Hand-over note: planetary gear reducer for a machine builder's servo axes

The customer builds small handling machines. Each axis has a 400 W servo that turns too fast and too weakly for its belt pulley. They want an inline planetary reducer with a square flange, exactly 5:1 so that their position counts stay whole. They will take 3,000 a year.

**Machine side.** Pilot 50 h7, 3 high; four 5.5 holes on a 70 circle, at the corners of a 60 square. Shaft 14 h7, ending 35 from the flange face, with a 5 x 5 x 25 key starting 2.5 from the tip and an M5 thread in the end.

**Motor side.** 60 square, pilot 50 and 3 high, four M5 screws on a 70 circle, plain shaft 14 x 30 without a key. Some machines will later get a motor with another face, and that should change as little as possible.

**Room.** A channel 70 mm square, open on one side. At most 130 mm from shaft tip to motor face, and 1.2 kg.

**Duty**
- 6 N m steady at 600 rpm out, for 10,000 hours without regreasing.
- 14 N m when accelerating, 28 N m in emergency stops, both directions.
- Belt pull 400 N, 20 mm in front of the flange face; thrust 200 N either way.
- Motor speed up to 4,000 rpm for short spells.
- Play at the output 12 arcmin at most.

**Surroundings.** Dust and splashes, IP54, mounted in any position. A fitter must be able to change the motor with hand tools while the reducer stays on the machine.

**Money.** We can sell it at about 260 euros, so it must leave the works for under 140.

**Our side.** We are a turning and milling shop that also cuts gears. We have no tooth grinder, and there is no budget for casting dies.

---

**What the axis asks of the gears and the shaft**

I add a margin to the customer's figures and rate the unit at 16 N m working and 32 N m peak, with 450 N of belt pull and 225 N of thrust. At 5:1 the sun sees 32 / 5 = 6.4 N m at peak. The belt pull is the hard case for the bearings, because it acts in front of the flange. Play is the hard case for the gears, because we cannot grind teeth.

**Fitting 5:1 into a 60 mm body**

With the ring gear fixed, the ratio is 1 + ring / sun, so the ring needs four times the sun's teeth. I take 18, 27 and 72 teeth. Eighteen stays above the 17 where a 20 degree tooth starts to be undercut, and (18 + 72) / 3 is whole, so three planets can be evenly spaced.

Module 0.6 puts the ring's tooth roots at 44.7 mm. Module 0.7 would put them at 52.2 and leave 3.9 mm of wall in a 60 mm body, less than the width of an M4 screw.

The ring gear is itself the middle of the body. The alternative is a ring pressed into an aluminium housing. With 3 mm of steel behind the roots that ring would be 50.7 across, leaving 4.65 mm of aluminium to hold M4 threads. As part of the body, the ring takes the threads in steel.

**Holding the shaft against the belt**

Two bearings side by side at the front would be simple. With centres 10 mm apart, 400 N of belt pull loads the front one with 400 x 32.5 / 10 = 1,300 N. A 6003 (6.0 kN) then lasts (6,000 / 1,300)³ = 98 million turns, or 2,700 hours at 600 rpm.

So I put one bearing on each side of the gears, 40.5 mm apart. Even at 450 N the front one carries 450 x 63 / 40.5 = 700 N. With full thrust added, the equivalent load is about 750 N, which gives 14,000 hours.

The front 6003 takes thrust both ways. Its snap ring lies against a step in the housing, a bore circlip holds it from behind, and a chosen shim behind each of its rings takes up the circlips' play. The rear bearing, a 6804, floats.

Shaft and carrier are one piece of 42CrMo4, tempered to 30 HRC. Under the keyway 11 mm is left; taken as a round it sees 16 x 32,000 / (π x 11³) = 122 MPa at peak, before the small loss to the end thread.

**Keeping the play down without grinding teeth**

Each mesh has 0.024 mm of backlash, which lets the carrier move 0.024 mm at its 13.5 mm radius: 6.1 arcmin. A plain bush in each planet, with some 0.025 mm of running clearance, would add 6.4 and break the 12 arcmin limit. Needle bearings matched to their pins within 0.01 mm add 2.5.

Sun and planets are 31CrMoV9, hobbed and then nitrided. Nitriding needs no quench, so the flanks stay as cut. At 16 N m each sun mesh carries 3,200 / (3 x 5.4) = 198 N, and the flank pressure is 190 x 2.5 x √(198 / (10 x 10.8) x 2.5 / 1.5) = 830 MPa before allowances for speed and uneven load. I estimate 980 MPa with them, against about 1,250 allowed. The ring's hollow flanks see about half the sun's pressure, 490 MPa, so nitrided 42CrMo4, which bears over 700, will do there.

Helical teeth would run more quietly, but they need a twisting broach for the ring and try to tilt the planets on their pins. The price decides for spur teeth.

**Gripping a plain motor shaft**

A separate coupling needs a second shaft end of some 20 mm, and 114 mm would become 134. Instead the motor shaft goes into a hollow hub, with the input bearing around it. The sun is cut on the front of the hub. Its tips are only 12 mm across, so the 14 mm shaft stops short of it, and a 9 mm neck joins the two: 16 x 6,400 / (π x 9³) = 45 MPa.

Three saw cuts make six fingers at the hub's end, and a steel collar with one M5 screw closes them. At 9.8 N m the screw pulls about 9,800 N. Even if the collar only pinched along two lines, friction of 0.1 would hold 0.1 x 9,800 x 0.014 = 13.7 N m, against 6.4. The screw is reached by a 4 mm hex key through a 7 mm hole in one flat side, closed by a soft plug.

**A motor end that can change**

Input housing and motor adapter could be one piece. I split them, so another motor face with the same shaft changes only the adapter. The input housing then stays short, and one straight bore holds both the carrier's rear bearing and the sun's bearing. That puts sun and carrier on one axis.

**What the shop's processes ask of the shapes**

At 3,000 a year everything can come from bar.
- *Aluminium bodies (6061-T6).* These are turned, drilled and anodised; the two square ones start as sawn square bar, with corners turned to 79 mm. In steel their roughly 110 cm³ would add over half a kilogram and miss the mass limit.
- *Ring gear.* It is broached, so the teeth run right through and the 46 mm end recesses are wider than the roots.
- *Sun.* The neck is thinner than the 9.3 mm root circle, so the hob runs out freely.
- *Carrier.* It is cut from tempered bar with no heat afterwards, and the pin holes are finished last, from the ground journals.

Bearings, needle cups, pins, washers, shims, circlips, O-rings, key, plug and screws are bought, and their seats and grooves are standard.

**Order of assembly**

1. Press the needle cups into the planets. Slide each planet with two washers into its carrier window, press the pin down to its step, then press on the carrier bearing.
2. Press the front bearing into the output housing from behind; add shim, circlip and O-ring. Press the shaft through, with its own shim, and fit its circlip.
3. Slide the ring gear over the planets and tighten eight M4 screws from the front.
4. Fit the input bearing and circlip to the hub, and the hub into the input housing with circlip and O-ring. Snap on the collar and fit its screw.
5. Add 8 ml of grease, turn the sun into mesh, spread soft sealant over the input housing's rear face, and fit the adapter with four long M4 screws. Key and plug come last.

**Check against the brief**

- Ratio 5:1: met, 1 + 72 / 18.
- Machine and motor faces: met, each with the 50 pilot, 70 circle and 14 shaft asked for. The counterbores of the front screws cut into the pilot's rim at eight places, so the pilot centres on what remains. The shaft's circlip stands 0.5 mm out of the pilot, so the machine's hole must be over 24 mm wide there; we have yet to ask the customer whether it is. The hub has room for 31 mm of motor shaft.
- Another motor face: met by changing the adapter, as long as the shaft still fits the hub.
- Channel 70 mm: met, 60 x 60.8 over the plug.
- Length 130 mm: met, 114.
- Mass 1.2 kg: met, 1.01.
- 14 and 28 N m: met by calculation at 16 and 32. At 32 the sun's flanks see 980 x √2 = 1,390 MPa, and for rare peaks nitrided steel bears 1.3 x 1,250 = 1,630. The tooth roots see about 395 / (10 x 0.6) x 3.2 x 1.4 = 300 MPa of some 590, and the shaft its 122 of some 400. The front screws hold 8 x 3,500 N x 0.1 x 0.0265 m = 74 N m by friction.
- Belt pull and thrust: met by calculation at 450 and 225 N. At the keyway's end the pull bends the shaft by 32 x 450 x 12.5 / (π x 11³) = 43 MPa; trebled for the notch, that is 129 of the some 400 it bears in endless turning. The shaft's circlip holds over 3,000 N.
- 10,000 hours: the front bearing meets it with 14,000. Gears and grease are to be tested. The needles are the weak spot: ample at 6 N m, with 7,500 x (16 / 6)^(10/3) = 197,000 hours, but I estimate only 7,500 hours at an unbroken 16 N m.
- 4,000 rpm: to be tested for vibration. A flat on the collar balances it only nearly.
- Play 12 arcmin: 8.6 by calculation, an estimated 9.4 at worst, and measured on each unit. It depends on matching planets, needles and pins, which costs bench time.
- IP54 in any position: to be tested. Sealed bearings and two O-rings guard the grease. Left bare, the adapter's two joints would let splashes reach the clamp, so a sealant that stays soft, not yet in the model, covers the whole face of each. It is narrowest outside the M4 holes at the input housing, 29.7 - 26.5 - 2.25 = 0.95 mm. The fitter has to spread it on the motor's face when the motor is first fitted, and renew it at each motor change; if the adapter is changed too, the input housing's rear face needs it afresh as well.
- Motor change in place: not met yet, and to be tested in the channel. The clamp is reached through the plug hole, if that side faces the opening, and the grease stays closed in as long as the adapter, whose screws also hold the input housing, stays on; but two of the four motor screws lie on the closed side. A key has only (70 - 60) / 2 = 5 mm beside the motor, so before release we must ask the customer whether a long ball-ended one can reach them from behind it; if not, the channel needs an opening at each, and its place has to be worked out with them. The model has no other way to these two screws.
- Works cost under 140 euros: not costed; bought parts and machining hours must be priced before release. Unground spur teeth, catalogue bearings and bodies from bar serve it.

design.py (build123d, millimetres) builds the pieces and their assembly, and ends with product, the parts list, where each made piece names the folder of its shop programs. Its other words: bodies: what moves as one, the first standing still; joins: how the copies of a body hold; joints: a tree, each at 0 in the pose drawn; flexible: thin and springy; couples: gears, screws, belts and cables; order: each copy with the way it comes from, and how far; show: about six seconds of the product at work; stands: false if it is held, hung or bolted down; mounted: what a wall, door or bench holds; planet: wheels on a carrier; part_of: the larger machine; carries: the load of its use; yearly: how many are made in a year; spec: the ratings, loads, sizes and flows of such a product; fills: oil, gas, sand, potting or vacuum in a vessel, not drawn.

FILE: design.py
"""Square flange planetary gear reducer: 60 frame, one stage, 5:1, for a 60 servo motor.

Each piece is built about its own z axis, which points from the output shaft toward the motor.
"""
from math import acos, cos, degrees, pi, radians, sin, tan

from build123d import *


# Fits and edges
PRESS, BEARING_GRIP, SLIP = 0.025, 0.01, 0.03
MALE_PLAY, FEMALE_PLAY = 0.01, 0.015  # puts shaft, pilot and spigots inside h6, and the faces for the motor inside G7
SEAT_PLAY = 0.01  # H6, where an outer ring must be free to slide
EDGE, LEAD = 0.3, 0.5
DRILL_POINT = 140

# Body; both ends to "planetary square 60" and "servo 60"
FRAME, CORNER_D = 60, 79
PILOT_D, PILOT_L = 50, 3
MOUNT_CIRCLE, MOUNT_HOLE = 70, 5.5
MOUNT_ANGLES = range(45, 360, 90)
FLANGE_L, OUTPUT_L, RING_L, INPUT_L, ADAPTER_L, CONE_L = 10, 21, 22, 15, 21, 6
SPIGOT_D, SPIGOT_L, STEP_L = 46, 3.2, 3.5
CAVITY_D, RECESS_L = 42, 4
CORD_D, CORD_GROOVE_D, CORD_GROOVE_W = 1, 44.5, 1.3  # O-ring 44 x 1 on each spigot
INPUT_AT = OUTPUT_L + RING_L
ADAPTER_AT = INPUT_AT + INPUT_L
MOTOR_AT = ADAPTER_AT + ADAPTER_L

# Screws, ISO 4762
M4, M4_CORE, M4_CLEAR, M4_SINK = 4, 3.3, 4.5, 7.5
M5, M5_CORE, M5_CLEAR, M5_SINK = 5, 4.2, 5.3, 9
THREAD_L, CORE_L = 12, 15
SCREW_CIRCLE, PAIR_ANGLE, FRONT_SEAT = 53, 10, 6
FRONT_ANGLES = [corner + side * PAIR_ANGLE for corner in MOUNT_ANGLES for side in (-1, 1)]
REAR_ANGLES, REAR_SINK_L = range(20, 360, 90), 9

# Spur gears, nitrided as cut; the backlash is that of each mesh, and is set by matching the planets
MODULE, PRESSURE_ANGLE = 0.6, 20
BACKLASH, NITRIDE_DEPTH = 0.04 * MODULE, 0.2 * MODULE
SUN_TEETH, PLANET_TEETH, PLANET_ANGLES = 18, 27, (0, 120, 240)
GEARS_AT, SUN_W, PLANET_W = 30, 12, 10
CUP_D, CUP_W, NEEDLE_PLAY = 10, 9, 0.01  # drawn cup HK0609, matched with its pin to this play
RING_TEETH = SUN_TEETH + 2 * PLANET_TEETH
RING_BORE = MODULE * (RING_TEETH - 2)
ORBIT = MODULE * (SUN_TEETH + PLANET_TEETH) / 2
RATIO = 1 + RING_TEETH / SUN_TEETH

# Ratings at the output, and the share of the input's work that reaches it
RATED_NM, PEAK_NM, RADIAL_N, AXIAL_N, EFFICIENCY = 16, 32, 450, 225, 0.96

# Circlips: seat, groove diameter, thickness, band width, lug height
SHAFT_CLIP = (17, 16.2, 1, 2.3, 3.8)  # DIN 471
HUB_CLIP = (20, 19, 1.2, 2.6, 4)  # DIN 471
OUTPUT_CLIP = (42, 44.5, 1.75, 4.1, 5.9)  # DIN 472
INPUT_CLIP = (32, 33, 1.5, 2.3)  # DIN 9928, without lugs
CLIP_PLAY, CLIP_EYE, CLIP_GAP, LUG_ANGLE, CLIP_TURN = 0.1, 1.7, 5, 19, 202

# Output bearing 6003 NR. It locates the shaft both ways: its snap ring lies on a step of the housing,
# and a shim behind each of its rings is chosen to take up the play of that ring's circlip
JOURNAL_D, OUTPUT_SEAT_D, OUTPUT_BEARING_W = 17, 35, 10
INNER_RING_D, RING_GAP, SEAL_D, SEAL_T, SEAL_SUNK = 22.8, 0.1, 31, 0.6, 0.2
FRONT_BEARING_AT = -2.5
SNAP_BORE, SNAP_D, SNAP_T, SNAP_LAND = 33.2, 39.7, 1.1, 2  # ISO 464
SHIM_D, BORE_SHIM_BORE, SHIM_T = 24, 30, 1.5  # DIN 988
SHIM_AT = FRONT_BEARING_AT + OUTPUT_BEARING_W
SNAP_AT = SHIM_AT - SNAP_LAND - SNAP_T
OUTPUT_CLIP_AT = SHIM_AT + SHIM_T
SHAFT_CLIP_AT = FRONT_BEARING_AT - SHAFT_CLIP[2]

# Two bearings 6804 share one bore of the input housing: the first carries the carrier's rear end and floats, the second the sun
REAR_JOURNAL_D, INPUT_SEAT_D, REAR_BEARING_W, REAR_INNER_D = 20, 32, 7, 23.8
REAR_SHOULDER_D, INPUT_THROAT_D, INPUT_BEARING_Z = 23, 29.5, 8
INPUT_CLIP_Z = INPUT_BEARING_Z - INPUT_CLIP[2]
INPUT_SHOULDER_Z = INPUT_BEARING_Z + REAR_BEARING_W

# Output shaft with its carrier, lengths from the tip
SHAFT_D, SHAFT_L, SHAFT_OUT = 14, 30, 35
CENTRE_D = 8  # tapped 60 degree centre hole, after DIN 332
KEY_W, KEY_L, KEY_DEPTH, KEY_START = 5, 25, 3, 2.5  # DIN 6885 A
SHOULDER_D, RELIEF_W, RELIEF_DEPTH, ROOT_R = 20, 1.1, 0.2, 0.4
CARRIER_D, CARRIER_L, CHEEK_T, BOSS_L, REAR_JOURNAL_L = 39, 23, 3.4, 0.5, 6.5
SUN_ROOM_D, SUN_ROOM_L = 16, 22.5
WINDOW_W, WINDOW_R, WINDOW_FLOOR, END_PLAY = 22, 3.5, 3.5, 0.2
PIN_D, PIN_L, WASHER_D, WASHER_T = 6, 20, 12, 0.5
PIN_OVER = 0.01  # m6
PIN_HOLE = PIN_D + PIN_OVER - PRESS
PIN_STOP_D, PIN_STOP_L, KNOCK_OUT_D = 5.5, 1, 3  # the pin is pressed down to a step, and driven out from the front
WINDOW_H = PLANET_W + 2 * WASHER_T + END_PLAY
KEY_Z = KEY_START + KEY_L / 2
SHAFT_GROOVE_Z = SHAFT_OUT + SHAFT_CLIP_AT
SHOULDER_Z = SHAFT_OUT + SHIM_AT + SHIM_T
WINDOW_Z = SHAFT_OUT + GEARS_AT
CARRIER_END = WINDOW_Z + WINDOW_H / 2 + CHEEK_T
CARRIER_Z = CARRIER_END - CARRIER_L
REAR_JOURNAL_Z = CARRIER_END + BOSS_L
SHAFT_END = REAR_JOURNAL_Z + REAR_JOURNAL_L

# Sun gear, cut on the input hub, lengths from its face; the bore takes a "servo 60" shaft, 14 x 30
MOTOR_SHAFT_D, MOTOR_SHAFT_ROOM = 14, 31
NECK_D, HUB_SHOULDER_L = 9, 1  # the slim neck lets the hob run out and the sun give toward the planets' centre
SLEEVE_D, SLEEVE_L, SLIT_W, SLIT_ANGLES = 16, 14, 1, (0, 60, 120)
COLLAR_STOP_D, BEAD_D, BEAD_L, BEAD_LEAD = 17.5, 16.3, 1.2, 0.7  # the collar snaps over the bead, and stays under the access hole
SUN_AT = GEARS_AT - PLANET_W / 2 - LEAD
HUB_L = MOTOR_AT - RECESS_L - SUN_AT
HUB_SEAT_Z = INPUT_AT + INPUT_BEARING_Z - SUN_AT
HUB_GROOVE_Z = HUB_SEAT_Z + REAR_BEARING_W
HUB_FLOOR_Z = MOTOR_AT - MOTOR_SHAFT_ROOM - SUN_AT
HUB_SHOULDER_Z = HUB_SEAT_Z - HUB_SHOULDER_L
NECK_END = HUB_SHOULDER_Z - (REAR_SHOULDER_D - NECK_D) / 2
BEAD = [(SLEEVE_D - CLIP_PLAY, HUB_L), (BEAD_D, HUB_L - BEAD_LEAD), (BEAD_D, HUB_L - BEAD_L + EDGE), (SLEEVE_D - SLIP, HUB_L - BEAD_L)]

# Clamp collar, and the plug over its screw
COLLAR_D, COLLAR_W, COLLAR_SLIT, CLAMP_SEAT = 34, 12, 2, 7.5
BALANCE_FLAT = 1.8  # opposite the slit, so that collar and screw run in balance
CLAMP_OFFSET, ACCESS_D = 11.5, 7
PLUG_D, PLUG_T = 9, 0.8
PLUG_L, PLUG_BORE, PLUG_GRIP = 4, 5, 0.2
CLAMP_AT = SUN_AT + HUB_L - COLLAR_W / 2


def polar(radius, angle):
    return radius * cos(radians(angle)), radius * sin(radians(angle))


def point_length(d, angle=DRILL_POINT):
    return d / 2 / tan(radians(angle / 2))


def contour(*corners):
    """The (diameter, z) points of a turned outline; a corner's third number chamfers it."""
    spots, points = [Vector(c[0] / 2, c[1]) for c in corners], []
    for corner, before, here, after in zip(corners, spots[-1:] + spots, spots, spots[1:] + spots):
        points += [here + (p - here).normalized() * corner[2] for p in (before, after)] if corner[2:] else [here]
    return [(2 * p.X, p.Y) for p in points]


def half_section(*corners):
    """The sketch that is revolved about z."""
    with BuildSketch(Plane.XZ) as half:
        Polygon(*[(d / 2, z) for d, z in contour(*corners)], align=None)
    return half.sketch


def band(bore, d, z, length):
    """The half section of a plain ring, bore or groove."""
    return half_section((bore, z), (d, z), (d, z + length), (bore, z + length))


def clip_groove(clip, z):
    seat, groove, thickness = clip[:3]
    return band(groove, 2 * seat - groove, z, thickness + CLIP_PLAY)


def relief(d, z):
    """The groove that a journal's grinding wheel runs out in."""
    return band(d - 2 * RELIEF_DEPTH, d + 2 * RELIEF_DEPTH, z, RELIEF_W)


def tapped_hole(d, core):
    """A blind thread and its drilled core, from z = 0 down."""
    with BuildPart() as hole:
        revolve(half_section((0, 0), (d, 0), (d, -THREAD_L), (core, -THREAD_L), (core, -CORE_L),
                             (0, -CORE_L - point_length(core))))
    return hole.part


def bolt_circle(d, angles, z):
    return [(*polar(d / 2, angle), z) for angle in angles]


def gear_outline(teeth, internal=False):
    """Involute teeth, one on +x; for an internal gear, its gaps. Each gear gives half the backlash."""
    pitch = MODULE * teeth / 2
    base = pitch * cos(radians(PRESSURE_ANGLE))
    inner = pitch - MODULE * (1 if internal else 1.25)
    outer, start = inner + 2.25 * MODULE, max(inner, base)
    thickness = pi * MODULE / 2 + BACKLASH / (2 if internal else -2)

    def involute(r):
        return tan(acos(base / r)) - acos(base / r)

    radii = [start + (outer - start) * (k / 5) ** 1.5 for k in range(6)]
    flank = [(r, degrees(thickness / 2 / pitch + involute(pitch) - involute(r))) for r in radii]
    foot, tip = flank[0][1], flank[-1][1]
    with BuildSketch() as outline:
        with BuildLine():
            for at in (360 * k / teeth for k in range(teeth)):
                for side in (-1, 1):
                    Spline([polar(r, at + side * angle) for r, angle in flank])
                    if inner < base:
                        Line(polar(inner, at + side * foot), polar(base, at + side * foot))
                CenterArc((0, 0), outer, at - tip, 2 * tip)
                CenterArc((0, 0), inner, at + foot, 360 / teeth - 2 * foot)
        make_face()
        roots = outline.vertices().group_by(lambda v: round(Vector(v).length, 2))[-1 if internal else 0]
        fillet(roots, 0.3 * MODULE)
    return outline.sketch


def spur_gear(teeth, width, neck=None):
    """Its teeth are chamfered at both ends, to slide into mesh; at the rear down to the neck, if it has one."""
    tip = MODULE * (teeth + 2)
    face, beyond = tip - 2 * LEAD, tip + 2 * LEAD
    with BuildPart() as gear:
        extrude(gear_outline(teeth), width)
        for d, z, way in ((face, 0, 1), (neck or face, width, -1)):
            revolve(half_section((d, z), (beyond, z), (beyond, z + way * (beyond - d) / 2)), mode=Mode.SUBTRACT)
    return gear.part


def make_output_housing():
    seat, pilot, spigot, end = OUTPUT_SEAT_D - BEARING_GRIP, PILOT_D - MALE_PLAY, SPIGOT_D - MALE_PLAY, OUTPUT_L + SPIGOT_L
    with BuildPart() as housing:
        revolve(half_section(
            (seat, -PILOT_L, EDGE), (pilot, -PILOT_L, EDGE), (pilot, 0), (CORNER_D, 0, EDGE),
            (CORNER_D, FLANGE_L, EDGE), (FRAME, FLANGE_L), (FRAME, OUTPUT_L, EDGE), (spigot, OUTPUT_L),
            (spigot, end, EDGE), (CAVITY_D, end, EDGE), (CAVITY_D, SNAP_AT), (seat, SNAP_AT, EDGE)))
        Box(FRAME, FRAME, 3 * end, mode=Mode.INTERSECT)
        revolve(clip_groove(OUTPUT_CLIP, OUTPUT_CLIP_AT - CLIP_PLAY), mode=Mode.SUBTRACT)
        revolve(band(CORD_GROOVE_D, FRAME, OUTPUT_L + EDGE, CORD_GROOVE_W), mode=Mode.SUBTRACT)
        with Locations(bolt_circle(MOUNT_CIRCLE, MOUNT_ANGLES, 0)):
            Hole(MOUNT_HOLE / 2)
        with Locations(bolt_circle(SCREW_CIRCLE, FRONT_ANGLES, -PILOT_L)), Locations(Rot(180, 0, 0)):
            CounterBoreHole(M4_CLEAR / 2, M4_SINK / 2, PILOT_L + FRONT_SEAT)
    return housing.part


def make_ring_gear():
    thread, mouth = tapped_hole(M4, M4_CORE), SPIGOT_D + 2 * EDGE
    front = [(0, STEP_L + 2 * LEAD), (RING_BORE - 2 * LEAD, STEP_L + 2 * LEAD), (RING_BORE + 2 * LEAD, STEP_L),
             (SPIGOT_D, STEP_L), (SPIGOT_D, LEAD), (mouth, 0), (FRAME, 0, EDGE)]
    with BuildPart() as ring:
        revolve(half_section(*front, *[(d, RING_L - z, *edge) for d, z, *edge in reversed(front)]))
        extrude(gear_outline(RING_TEETH, internal=True), RING_L, mode=Mode.SUBTRACT)
        with Locations(bolt_circle(SCREW_CIRCLE, FRONT_ANGLES, 0)):
            add(thread, rotation=(180, 0, 0), mode=Mode.SUBTRACT)
        with Locations(bolt_circle(SCREW_CIRCLE, REAR_ANGLES, RING_L)):
            add(thread, mode=Mode.SUBTRACT)
    return ring.part


def make_input_housing():
    seat, spigot, rear_spigot, end = INPUT_SEAT_D + SEAT_PLAY, SPIGOT_D - MALE_PLAY, CAVITY_D - MALE_PLAY, INPUT_L + SPIGOT_L
    with BuildPart() as housing:
        revolve(half_section(
            (seat, -SPIGOT_L, EDGE), (spigot, -SPIGOT_L, EDGE), (spigot, 0), (FRAME, 0, EDGE), (FRAME, INPUT_L, EDGE),
            (rear_spigot, INPUT_L), (rear_spigot, end, EDGE), (INPUT_THROAT_D, end), (INPUT_THROAT_D, INPUT_SHOULDER_Z),
            (seat, INPUT_SHOULDER_Z)))
        revolve(clip_groove(INPUT_CLIP, INPUT_CLIP_Z - CLIP_PLAY), mode=Mode.SUBTRACT)
        revolve(band(CORD_GROOVE_D, FRAME, -EDGE - CORD_GROOVE_W, CORD_GROOVE_W), mode=Mode.SUBTRACT)
        with Locations(bolt_circle(SCREW_CIRCLE, REAR_ANGLES, INPUT_L)):
            Hole(M4_CLEAR / 2)
    return housing.part


def make_motor_adapter():
    thread, floor = tapped_hole(M5, M5_CORE), ADAPTER_L - RECESS_L
    with BuildPart() as adapter:
        revolve(half_section(
            (CAVITY_D, 0, EDGE), (FRAME - 2 * EDGE, 0), (CORNER_D, CONE_L), (CORNER_D, ADAPTER_L, EDGE),
            (PILOT_D + FEMALE_PLAY, ADAPTER_L, LEAD), (PILOT_D + FEMALE_PLAY, floor), (CAVITY_D, floor, EDGE)))
        Box(FRAME, FRAME, 3 * ADAPTER_L, mode=Mode.INTERSECT)
        with Locations(bolt_circle(MOUNT_CIRCLE, MOUNT_ANGLES, ADAPTER_L)):
            add(thread, mode=Mode.SUBTRACT)
        with Locations(bolt_circle(SCREW_CIRCLE, REAR_ANGLES, ADAPTER_L)):
            CounterBoreHole(M4_CLEAR / 2, M4_SINK / 2, REAR_SINK_L)
        with Locations(Location((CLAMP_OFFSET, FRAME / 2, CLAMP_AT - ADAPTER_AT), (-90, 0, 0))):
            CounterSinkHole(ACCESS_D / 2, ACCESS_D / 2 + EDGE, FRAME / 2, 90)
    return adapter.part


def make_output_shaft():
    thread, floor = tapped_hole(M5, M5_CORE), SHAFT_END - SUN_ROOM_L
    journal, rear_journal = JOURNAL_D + BEARING_GRIP, REAR_JOURNAL_D + BEARING_GRIP
    with BuildPart() as shaft:
        revolve(half_section(
            (0, point_length(CENTRE_D, 60)), (CENTRE_D, 0), (SHAFT_D - MALE_PLAY, 0, LEAD), (SHAFT_D - MALE_PLAY, SHAFT_L),
            (journal, SHAFT_L, EDGE), (journal, SHOULDER_Z), (SHOULDER_D, SHOULDER_Z), (SHOULDER_D, CARRIER_Z),
            (CARRIER_D, CARRIER_Z, LEAD), (CARRIER_D, CARRIER_END, LEAD), (REAR_SHOULDER_D, CARRIER_END),
            (REAR_SHOULDER_D, REAR_JOURNAL_Z), (rear_journal, REAR_JOURNAL_Z), (rear_journal, SHAFT_END, EDGE),
            (SUN_ROOM_D, SHAFT_END, 2 * LEAD), (SUN_ROOM_D, floor), (0, floor)))
        for d, z in ((SHAFT_D, SHAFT_L), (SHOULDER_D, CARRIER_Z)):
            fillet(shaft.edges().filter_by(GeomType.CIRCLE).sort_by_distance((0, d / 2, z))[0], ROOT_R)
        revolve(clip_groove(SHAFT_CLIP, SHAFT_GROOVE_Z), mode=Mode.SUBTRACT)
        for d, z in ((JOURNAL_D, SHOULDER_Z - RELIEF_W), (REAR_JOURNAL_D, REAR_JOURNAL_Z)):
            revolve(relief(d, z), mode=Mode.SUBTRACT)
        add(thread, rotation=(180, 0, 0), mode=Mode.SUBTRACT)
        with BuildSketch(Plane.YZ.offset(SHAFT_D / 2 - KEY_DEPTH)), Locations((0, KEY_Z)):
            SlotOverall(KEY_L, KEY_W - PRESS, rotation=90)
        extrude(amount=KEY_W, mode=Mode.SUBTRACT)
        for angle in PLANET_ANGLES:
            with BuildSketch(Plane.YZ.rotated((0, 0, angle)).offset(WINDOW_FLOOR)), Locations((0, WINDOW_Z)):
                RectangleRounded(WINDOW_W, WINDOW_H, WINDOW_R)
            extrude(amount=CARRIER_D, mode=Mode.SUBTRACT)
        with Locations(bolt_circle(2 * ORBIT, PLANET_ANGLES, REAR_JOURNAL_Z)):
            CounterBoreHole(KNOCK_OUT_D / 2, PIN_HOLE / 2, BOSS_L + PIN_L)
        with Locations(bolt_circle(2 * ORBIT, PLANET_ANGLES, CARRIER_END - PIN_L - PIN_STOP_L)):
            CounterSinkHole(KNOCK_OUT_D / 2, PIN_STOP_D / 2, counter_sink_angle=DRILL_POINT)
    return shaft.part


def make_planet_gear():
    teeth = spur_gear(PLANET_TEETH, PLANET_W)
    with BuildPart() as planet:
        add(teeth)
        revolve(half_section((0, 0), (CUP_D + 2 * EDGE, 0), (CUP_D - BEARING_GRIP, EDGE), (CUP_D - BEARING_GRIP, PLANET_W - EDGE),
                             (CUP_D + 2 * EDGE, PLANET_W), (0, PLANET_W)), mode=Mode.SUBTRACT)
    return planet.part


def make_sun_gear():
    teeth, seat, bore = spur_gear(SUN_TEETH, SUN_W, NECK_D), REAR_JOURNAL_D + BEARING_GRIP, MOTOR_SHAFT_D + FEMALE_PLAY
    sleeve_z, stop_z = HUB_L - SLEEVE_L, HUB_L - COLLAR_W
    with BuildPart() as sun:
        add(teeth)
        revolve(half_section(
            (0, SUN_W), (NECK_D, SUN_W), (NECK_D, NECK_END), (REAR_SHOULDER_D, HUB_SHOULDER_Z), (REAR_SHOULDER_D, HUB_SEAT_Z),
            (seat, HUB_SEAT_Z), (seat, sleeve_z, EDGE), (COLLAR_STOP_D, sleeve_z), (COLLAR_STOP_D, stop_z),
            (SLEEVE_D - SLIP, stop_z), *reversed(BEAD), (bore, HUB_L, EDGE), (bore, HUB_FLOOR_Z), (0, HUB_FLOOR_Z)))
        fillet(sun.edges().filter_by(GeomType.CIRCLE).sort_by_distance((0, 0, NECK_END))[0], 2 * ROOT_R)
        revolve(clip_groove(HUB_CLIP, HUB_GROOVE_Z), mode=Mode.SUBTRACT)
        revolve(relief(REAR_JOURNAL_D, HUB_SEAT_Z), mode=Mode.SUBTRACT)
        with BuildSketch(Plane.XY.offset(HUB_L)):
            for angle in SLIT_ANGLES:
                Rectangle(REAR_SHOULDER_D, SLIT_W, rotation=angle)
        extrude(amount=-SLEEVE_L, mode=Mode.SUBTRACT)
    return sun.part


def make_clamp_collar():
    half = COLLAR_W / 2
    with BuildPart() as collar:
        revolve(half_section((SLEEVE_D, -half, EDGE), (COLLAR_D, -half, LEAD), (COLLAR_D, half, LEAD), (SLEEVE_D, half, BEAD_L + END_PLAY)))
        with Locations((COLLAR_D / 2, 0)):
            Box(COLLAR_D, COLLAR_SLIT, COLLAR_W, mode=Mode.SUBTRACT)
        split(bisect_by=Plane.YZ.offset(BALANCE_FLAT - COLLAR_D / 2))
        with Locations(Location((CLAMP_OFFSET, CLAMP_SEAT, 0), (-90, 0, 0))):
            Hole(M5 / 2)
            Hole(M5_CLEAR / 2, CLAMP_SEAT)
            Cylinder(M5_SINK / 2, COLLAR_D, align=(Align.CENTER, Align.CENTER, Align.MIN), mode=Mode.SUBTRACT)
    return collar.part


# Bought parts

def make_access_plug():
    """Its stem is drawn free, a little larger than the hole."""
    stem = ACCESS_D + PLUG_GRIP
    with BuildPart() as plug:
        revolve(half_section((0, PLUG_T), (PLUG_D, PLUG_T), (PLUG_D, 0), (stem, 0), (stem, -PLUG_L, LEAD),
                             (PLUG_BORE, -PLUG_L), (PLUG_BORE, 0), (0, 0)))
        fillet(plug.edges().sort_by(Axis.Z)[-1], LEAD)
    return plug.part


def make_ring(bore, d, width, gap=0):
    """A shim, thrust washer, bearing seal or needle bearing; with a gap, a snap ring."""
    with BuildPart() as ring:
        revolve(band(bore, d, 0, width), revolution_arc=360 - degrees(2 * gap / d))
    return ring.part


def make_o_ring():
    with BuildPart() as ring:
        Torus((CORD_GROOVE_D + CORD_D) / 2, CORD_D / 2)
    return ring.part


def make_inner_ring(bore, d, width):
    with BuildPart() as ring:
        revolve(half_section((bore, 0, EDGE), (d, 0), (d, width), (bore, width, EDGE)))
    return ring.part


def make_outer_ring(inner, d, width, *recesses):
    """The outer ring and the balls as one solid, less the room for seals and snap ring"""
    bore = inner + RING_GAP
    with BuildPart() as ring:
        revolve(half_section((bore, 0), (d, 0, EDGE), (d, width, EDGE), (bore, width)))
        for recess in recesses:
            revolve(recess, mode=Mode.SUBTRACT)
    return ring.part


def make_circlip(seat, groove, thickness, width, lug):
    """As it sits in its groove, open toward +x."""
    r, out = groove / 2, 1 if groove < seat else -1
    end = [(r, LUG_ANGLE / 2), (r + out * lug, LUG_ANGLE / 2), (r + out * lug, 1.5 * LUG_ANGLE), (r + out * width / 2, 2 * LUG_ANGLE)]
    upper, lower = ([polar(radius, side * angle) for radius, angle in end] for side in (1, -1))
    with BuildPart() as clip:
        with BuildSketch():
            with BuildLine():
                Polyline(upper)
                Polyline(lower)
                ThreePointArc(upper[0], (-r, 0), lower[0])
                ThreePointArc(upper[-1], (-r - out * width, 0), lower[-1])
            make_face()
            with Locations([polar(r + out * lug / 2, side * LUG_ANGLE) for side in (-1, 1)]):
                Circle(CLIP_EYE / 2, mode=Mode.SUBTRACT)
        extrude(amount=thickness)
    return clip.part


def make_cap_screw(d, length):
    head, socket = {M4: (7, 3), M5: (8.5, 4)}[d]
    with BuildPart() as screw:
        revolve(half_section((0, -length), (d, -length, LEAD), (d, 0), (head, 0), (head, d, EDGE), (0, d)))
        with BuildSketch(Plane.XY.offset(d)):
            RegularPolygon(socket / 2, 6, major_radius=False)
        extrude(amount=-0.55 * d, mode=Mode.SUBTRACT)
    return screw.part


def make_pin(d, length, bore=0):
    with BuildPart() as pin:
        revolve(half_section((bore, -length / 2), (d, -length / 2, EDGE), (d, length / 2, EDGE), (bore, length / 2)))
    return pin.part


def make_key():
    with BuildPart() as key:
        with BuildSketch():
            SlotOverall(KEY_L, KEY_W)
        extrude(amount=KEY_W)
    return key.part


FRONT, REAR, UP = [0, -1, 0], [0, 1, 0], [0, 0, 1]


def radial(angle):
    """The way out from the axis: to the left at 0, up at 90."""
    across, up = polar(1, angle)
    return -across, 0, up


def station(along, radius=0, angle=0):
    """A place so far behind the flange's face, off the axis by a radius at an angle."""
    return Location(Plane((0, along, FRAME / 2), x_dir=radial(0), z_dir=REAR)) * Pos(*polar(radius, angle))


if __name__ == "__main__":
    planet, planet_pin = make_planet_gear(), make_pin(PIN_D + PIN_OVER, PIN_L)
    needles = make_ring(PIN_D + PIN_OVER + NEEDLE_PLAY, CUP_D, CUP_W)
    washer = make_ring(PIN_D + 2 * SLIP, WASHER_D, WASHER_T)
    outer_ring = make_outer_ring(INNER_RING_D, OUTPUT_SEAT_D, OUTPUT_BEARING_W, band(SNAP_BORE, SNAP_D, SNAP_AT - FRONT_BEARING_AT, SNAP_T),
                                 band(0, SEAL_D, 0, SEAL_SUNK + SEAL_T), band(0, SEAL_D, OUTPUT_BEARING_W, -SEAL_SUNK - SEAL_T))
    rear_outer = make_outer_ring(REAR_INNER_D, INPUT_SEAT_D, REAR_BEARING_W)
    rear_inner = make_inner_ring(REAR_JOURNAL_D, REAR_INNER_D, REAR_BEARING_W)
    seal, o_ring = make_ring(INNER_RING_D, SEAL_D, SEAL_T), make_o_ring()
    input_clip = make_ring(INPUT_CLIP[1] - 2 * INPUT_CLIP[3], INPUT_CLIP[1], INPUT_CLIP[2], CLIP_GAP)
    front_screw, rear_screw = make_cap_screw(M4, 25), make_cap_screw(M4, 35)
    seals = (FRONT_BEARING_AT + SEAL_SUNK, SHIM_AT - SEAL_SUNK - SEAL_T)
    cords = (OUTPUT_L + EDGE + CORD_GROOVE_W / 2, INPUT_AT - EDGE - CORD_GROOVE_W / 2)
    washers = (GEARS_AT - WINDOW_H / 2, GEARS_AT + WINDOW_H / 2 - WASHER_T)
    upright = Rot(-90, 0, 0)
    assembly = Compound(children=[
        station(0) * make_output_housing(),  # Output housing-1
        station(OUTPUT_L) * make_ring_gear(),  # Ring gear-1
        station(INPUT_AT) * make_input_housing(),  # Input housing-1
        station(ADAPTER_AT) * make_motor_adapter(),  # Motor adapter-1
        station(-SHAFT_OUT) * make_output_shaft(),  # Output shaft-1
        *[station(GEARS_AT - PLANET_W / 2, ORBIT, a) * planet for a in PLANET_ANGLES],  # Planet gear
        station(SUN_AT) * make_sun_gear(),  # Sun gear-1
        station(CLAMP_AT) * make_clamp_collar(),  # Clamp collar-1
        station(CLAMP_AT) * Pos(CLAMP_OFFSET, FRAME / 2) * upright * make_access_plug(),  # Access plug-1
        station(FRONT_BEARING_AT) * outer_ring,  # Output bearing outer-1
        station(FRONT_BEARING_AT) * make_inner_ring(JOURNAL_D, INNER_RING_D, OUTPUT_BEARING_W),  # Output bearing inner-1
        *[station(at) * seal for at in seals],  # Output bearing seal
        station(SNAP_AT) * make_ring(SNAP_BORE, SNAP_D, SNAP_T, CLIP_GAP),  # Output bearing snap ring-1
        station(REAR_JOURNAL_Z - SHAFT_OUT) * rear_outer,  # Carrier bearing outer-1
        station(REAR_JOURNAL_Z - SHAFT_OUT) * rear_inner,  # Carrier bearing inner-1
        station(INPUT_AT + INPUT_BEARING_Z) * rear_outer,  # Input bearing outer-1
        station(INPUT_AT + INPUT_BEARING_Z) * rear_inner,  # Input bearing inner-1
        *[station(CARRIER_END - PIN_L / 2 - SHAFT_OUT, ORBIT, a) * planet_pin for a in PLANET_ANGLES],  # Planet pin
        *[station(GEARS_AT - CUP_W / 2, ORBIT, a) * needles for a in PLANET_ANGLES],  # Needle cage
        *[station(at, ORBIT, a) * washer for a in PLANET_ANGLES for at in washers],  # Thrust washer
        station(SHIM_AT) * make_ring(JOURNAL_D + 2 * SLIP, SHIM_D, SHIM_T),  # Shim-1
        station(SHIM_AT) * make_ring(BORE_SHIM_BORE, CAVITY_D - CLIP_PLAY, SHIM_T),  # Bore shim-1
        station(SHAFT_CLIP_AT) * Rot(0, 0, CLIP_TURN) * make_circlip(*SHAFT_CLIP),  # Shaft circlip-1
        station(OUTPUT_CLIP_AT) * make_circlip(*OUTPUT_CLIP),  # Output bore circlip-1
        station(INPUT_AT + INPUT_CLIP_Z) * input_clip,  # Input bore circlip-1
        station(SUN_AT + HUB_GROOVE_Z) * make_circlip(*HUB_CLIP),  # Hub circlip-1
        *[station(at) * o_ring for at in cords],  # O-ring
        station(KEY_Z - SHAFT_OUT, SHAFT_D / 2 - KEY_DEPTH) * Rot(0, 90, 0) * make_key(),  # Key-1
        *[station(FRONT_SEAT, SCREW_CIRCLE / 2, a) * Rot(180, 0, 0) * front_screw for a in FRONT_ANGLES],  # Front screw
        *[station(MOTOR_AT - REAR_SINK_L, SCREW_CIRCLE / 2, a) * rear_screw for a in REAR_ANGLES],  # Rear screw
        station(CLAMP_AT) * Pos(CLAMP_OFFSET, CLAMP_SEAT) * upright * make_cap_screw(M5, 16),  # Clamp screw-1
    ])

PLANETS = list(enumerate(PLANET_ANGLES, 1))
BEARING_6003 = {"bought": "ball bearing 6003-2RS NR C3 17x35x10", "material": "bearing steel 100Cr6", "finish": "steel"}
BEARING_6804 = {"bought": "ball bearing 6804-2RS C3 20x32x7", "material": "bearing steel 100Cr6", "finish": "steel"}


def put(way, travel, *copies):
    return {"put": list(copies), "from": way, "travel": travel}


def hinge(name, on, *place):
    return {"name": name, "type": "hinge", "on": on, "moves": name, "at": list(station(*place).position), "axis": REAR}


product = {
    "name": "Square flange planetary gear reducer, 60 frame, 5:1",
    "yearly": 3000,
    "pieces": {
        # Its pilot and flange face are turned bright after anodising; one finish is named
        "Output housing": {"folder": "output_housing", "material": "aluminium 6061-T6", "finish": "black anodised"},
        "Ring gear": {"folder": "ring_gear", "material": "alloy steel 42CrMo4", "finish": "nickel"},
        "Input housing": {"folder": "input_housing", "material": "aluminium 6061-T6", "finish": "black anodised"},
        "Motor adapter": {"folder": "motor_adapter", "material": "aluminium 6061-T6", "finish": "black anodised"},
        "Output shaft": {"folder": "output_shaft", "material": "alloy steel 42CrMo4", "finish": "steel"},
        "Planet gear": {"folder": "planet_gear", "material": "nitriding steel 31CrMoV9", "finish": "steel"},
        "Sun gear": {"folder": "sun_gear", "material": "nitriding steel 31CrMoV9", "finish": "blackened steel"},
        "Clamp collar": {"folder": "clamp_collar", "material": "alloy steel 42CrMo4", "finish": "blackened steel"},
        "Access plug": {"bought": "push-in blanking plug for a 7 hole, head 9, 60 Shore A", "material": "TPE", "finish": "black plastic"},
        # Each bearing is one unit, sealed on both sides; only the seals of the 6003 are drawn
        "Output bearing outer": {**BEARING_6003, "grams": 25},
        "Output bearing inner": {**BEARING_6003, "grams": 13},
        "Output bearing seal": {**BEARING_6003, "material": "rubber NBR", "finish": "black rubber", "grams": 1},
        "Output bearing snap ring": {**BEARING_6003, "material": "spring steel", "grams": 3},
        "Carrier bearing outer": {**BEARING_6804, "grams": 11},
        "Carrier bearing inner": {**BEARING_6804, "grams": 7},
        "Input bearing outer": {**BEARING_6804, "grams": 11},
        "Input bearing inner": {**BEARING_6804, "grams": 7},
        "Planet pin": {"bought": "DIN6325 6x20 m6 hardened and ground dowel pin, 60 HRC", "material": "bearing steel 100Cr6", "finish": "steel"},
        # Cup, cage and needles are drawn as one sleeve
        "Needle cage": {"bought": "drawn cup needle roller bearing HK0609 6x10x9", "material": "bearing steel 100Cr6", "finish": "steel", "grams": 2.5},
        "Thrust washer": {"bought": "DIN988 6x12x0.5 hardened shim washer", "material": "spring steel", "finish": "steel"},
        "Shim": {"bought": "DIN988 17x24x1.5 shim washer, chosen from 1.2 to 1.9", "material": "spring steel", "finish": "steel"},
        "Bore shim": {"bought": "DIN988 30x42x1.5 shim washer, chosen from 1.2 to 1.9", "material": "spring steel", "finish": "steel"},
        "Shaft circlip": {"bought": "DIN471 17x1 circlip", "material": "spring steel", "finish": "blackened steel", "flexible": True},
        "Hub circlip": {"bought": "DIN471 20x1.2 circlip", "material": "spring steel", "finish": "blackened steel", "flexible": True},
        "Output bore circlip": {"bought": "DIN472 42x1.75 circlip", "material": "spring steel", "finish": "blackened steel", "flexible": True},
        "Input bore circlip": {"bought": "DIN9928 SB 32x1.5 circlip", "material": "spring steel", "finish": "blackened steel", "flexible": True},
        "O-ring": {"bought": "ORING 44x1", "material": "rubber NBR", "finish": "black rubber"},
        "Key": {"bought": "DIN6885 A 5x5x25 parallel key", "material": "steel C45", "finish": "steel"},
        # Class 12.9; the M4 screws take threadlocker and 2.8 N m, the clamp screw 9.8 N m
        "Front screw": {"bought": "ISO4762 M4x25", "finish": "blackened steel"},
        "Rear screw": {"bought": "ISO4762 M4x35", "finish": "blackened steel"},
        "Clamp screw": {"bought": "ISO4762 M5x16", "finish": "blackened steel"},
    },
    "bodies": {
        "frame": ["Output housing-1"],
        "input": ["Sun gear-1", "Input bearing inner-1", "Hub circlip-1", "Clamp collar-1", "Clamp screw-1"],
        "output": ["Output shaft-1", "Key-1", "Shim-1", "Shaft circlip-1", "Output bearing inner-1", "Carrier bearing inner-1",
                   *[f"Planet pin-{n}" for n, _ in PLANETS], *[f"Thrust washer-{2 * n - k}" for n, _ in PLANETS for k in (1, 0)]],
        **{f"planet {n}": [f"Planet gear-{n}", f"Needle cage-{n}"] for n, _ in PLANETS},
    },
    "fills": [{"in": "Ring gear-1", "of": "synthetic gear grease", "litres": 0.008}],  # a third of the free room, for life
    "joins": [
        # Bearing seats (K7, N6, m5) and keyway (P9) are light standard fits; circlips, shoulders and the driven hub retain
        ["Output bearing outer-1", "Output housing-1", "press"],
        ["Output bearing inner-1", "Output shaft-1", "press"],
        ["Carrier bearing inner-1", "Output shaft-1", "press"],
        ["Input bearing inner-1", "Sun gear-1", "press"],
        *[[f"Needle cage-{n}", f"Planet gear-{n}", "press"] for n, _ in PLANETS],
        *[[f"Planet pin-{n}", "Output shaft-1", "press"] for n, _ in PLANETS],
        ["Key-1", "Output shaft-1", "press"],
        # Drawn slack: tightened, the collar closes the hub's fingers on the motor's shaft
        ["Clamp collar-1", "Sun gear-1", "clamp"],
        ["Clamp collar-1", "Sun gear-1", "snap"],
        ["Access plug-1", "Motor adapter-1", "press"],
    ],
    "joints": [
        hinge("input", "frame", INPUT_AT + INPUT_BEARING_Z),
        hinge("output", "frame", SNAP_AT),
        *[hinge(f"planet {n}", "output", GEARS_AT, ORBIT, angle) for n, angle in PLANETS],
    ],
    "couples": [
        # The carrier turns because all three planets also roll in the fixed ring gear; one pair is named
        {"follows": "output", "drive": "input", "ratio": 1 / RATIO, "planet": True, "between": ["Planet gear-1", "Sun gear-1"]},
        *[{"follows": f"planet {n}", "drive": "input", "ratio": (1 / RATIO - 1) * SUN_TEETH / PLANET_TEETH, "planet": True,
           "between": [f"Planet gear-{n}", "Sun gear-1"]} for n, _ in PLANETS],
    ],
    "order": [
        {"put": ["Output housing-1"]},
        put(REAR, 30, *[f"Output bearing {part}" for part in ("outer-1", "inner-1", "seal-1", "seal-2", "snap ring-1")]),
        put(REAR, 25, "Bore shim-1"),
        put(REAR, 25, "Output bore circlip-1"),
        put(REAR, 10, "O-ring-1"),
        *[{"group": f"planet {n}", "steps": [
            {"put": [f"Planet gear-{n}"]},
            put(REAR, 15, f"Needle cage-{n}"),
            put(FRONT, 10, f"Thrust washer-{2 * n - 1}"),
            put(REAR, 10, f"Thrust washer-{2 * n}")]} for n, _ in PLANETS],
        {"group": "carrier", "steps": [
            {"put": ["Output shaft-1"]},
            *[put(radial(angle), 25, f"@planet {n}") for n, angle in PLANETS],
            put(REAR, 30, *[f"Planet pin-{n}" for n, _ in PLANETS]),  # a tapered drift first lines up the greased washers
            put(REAR, 15, "Carrier bearing outer-1", "Carrier bearing inner-1"),
            put(FRONT, 50, "Shim-1")]},
        put(REAR, 65, "@carrier"),  # against a sleeve under the inner ring, so that the balls carry no pressing force
        put(FRONT, 40, "Shaft circlip-1"),
        put(REAR, 30, "Ring gear-1"),
        put(FRONT, 40, *[f"Front screw-{n + 1}" for n in range(len(FRONT_ANGLES))]),
        {"group": "sun", "steps": [
            {"put": ["Sun gear-1"]},
            put(REAR, 30, "Input bearing outer-1", "Input bearing inner-1"),
            put(REAR, 25, "Hub circlip-1")]},
        {"group": "input unit", "steps": [
            {"put": ["Input housing-1"]},
            put(FRONT, 10, "O-ring-2"),
            put(FRONT, 40, "@sun"),
            put(FRONT, 30, "Input bore circlip-1"),
            put(REAR, 20, "Clamp collar-1"),
            put(UP, 30, "Clamp screw-1")]},
        # The grease goes in first, and the sun is turned until its teeth enter the planets
        put(REAR, 25, "@input unit"),
        put(REAR, 25, "Motor adapter-1"),
        put(REAR, 50, *[f"Rear screw-{n + 1}" for n in range(len(REAR_ANGLES))]),
        put(radial(0), 10, "Key-1"),
        put(UP, 10, "Access plug-1"),
    ],
    "show": [{"move": {"input": 360 * RATIO}, "seconds": 6, "steady": True}],
    "stands": False,
    "mounted": ["Output housing-1"],
    "part_of": "servo drive of a machine axis",
    "carries": [{"on": ["Output shaft-1"], "newtons": RADIAL_N}],
    "spec": {
        "size": [FRAME, SHAFT_OUT + MOTOR_AT, FRAME + PLUG_T],
        "grams": 1010,
        "mates": [["Output housing-1", "planetary square 60"], ["Output shaft-1", "keyed shaft 14"],
                  ["Motor adapter-1", "servo 60 input"], ["Output shaft-1", "M5"]],
        # The rated output torque from the rated input torque; a 400 W servo reaches it when it accelerates, and gives 6 N m steadily
        "work": [{"drive": "input", "by": "motor", "out": "output", "travel": 360 / RATIO, "newtons": 1000 * RATED_NM,
                  "rated": 1000 * RATED_NM / RATIO / EFFICIENCY}],
        "loads": [{"joint": "output", "newton_metres": PEAK_NM}, {"joint": "input", "newton_metres": PEAK_NM / RATIO},
                  {"on": "Output shaft-1", "newtons": RADIAL_N, "way": [0, 0, -1], "at": [0, KEY_Z - SHAFT_OUT, (FRAME + SHAFT_D) / 2]},
                  {"on": "Output shaft-1", "newtons": AXIAL_N, "way": REAR, "at": [0, -SHAFT_OUT, FRAME / 2]}],
    },
}
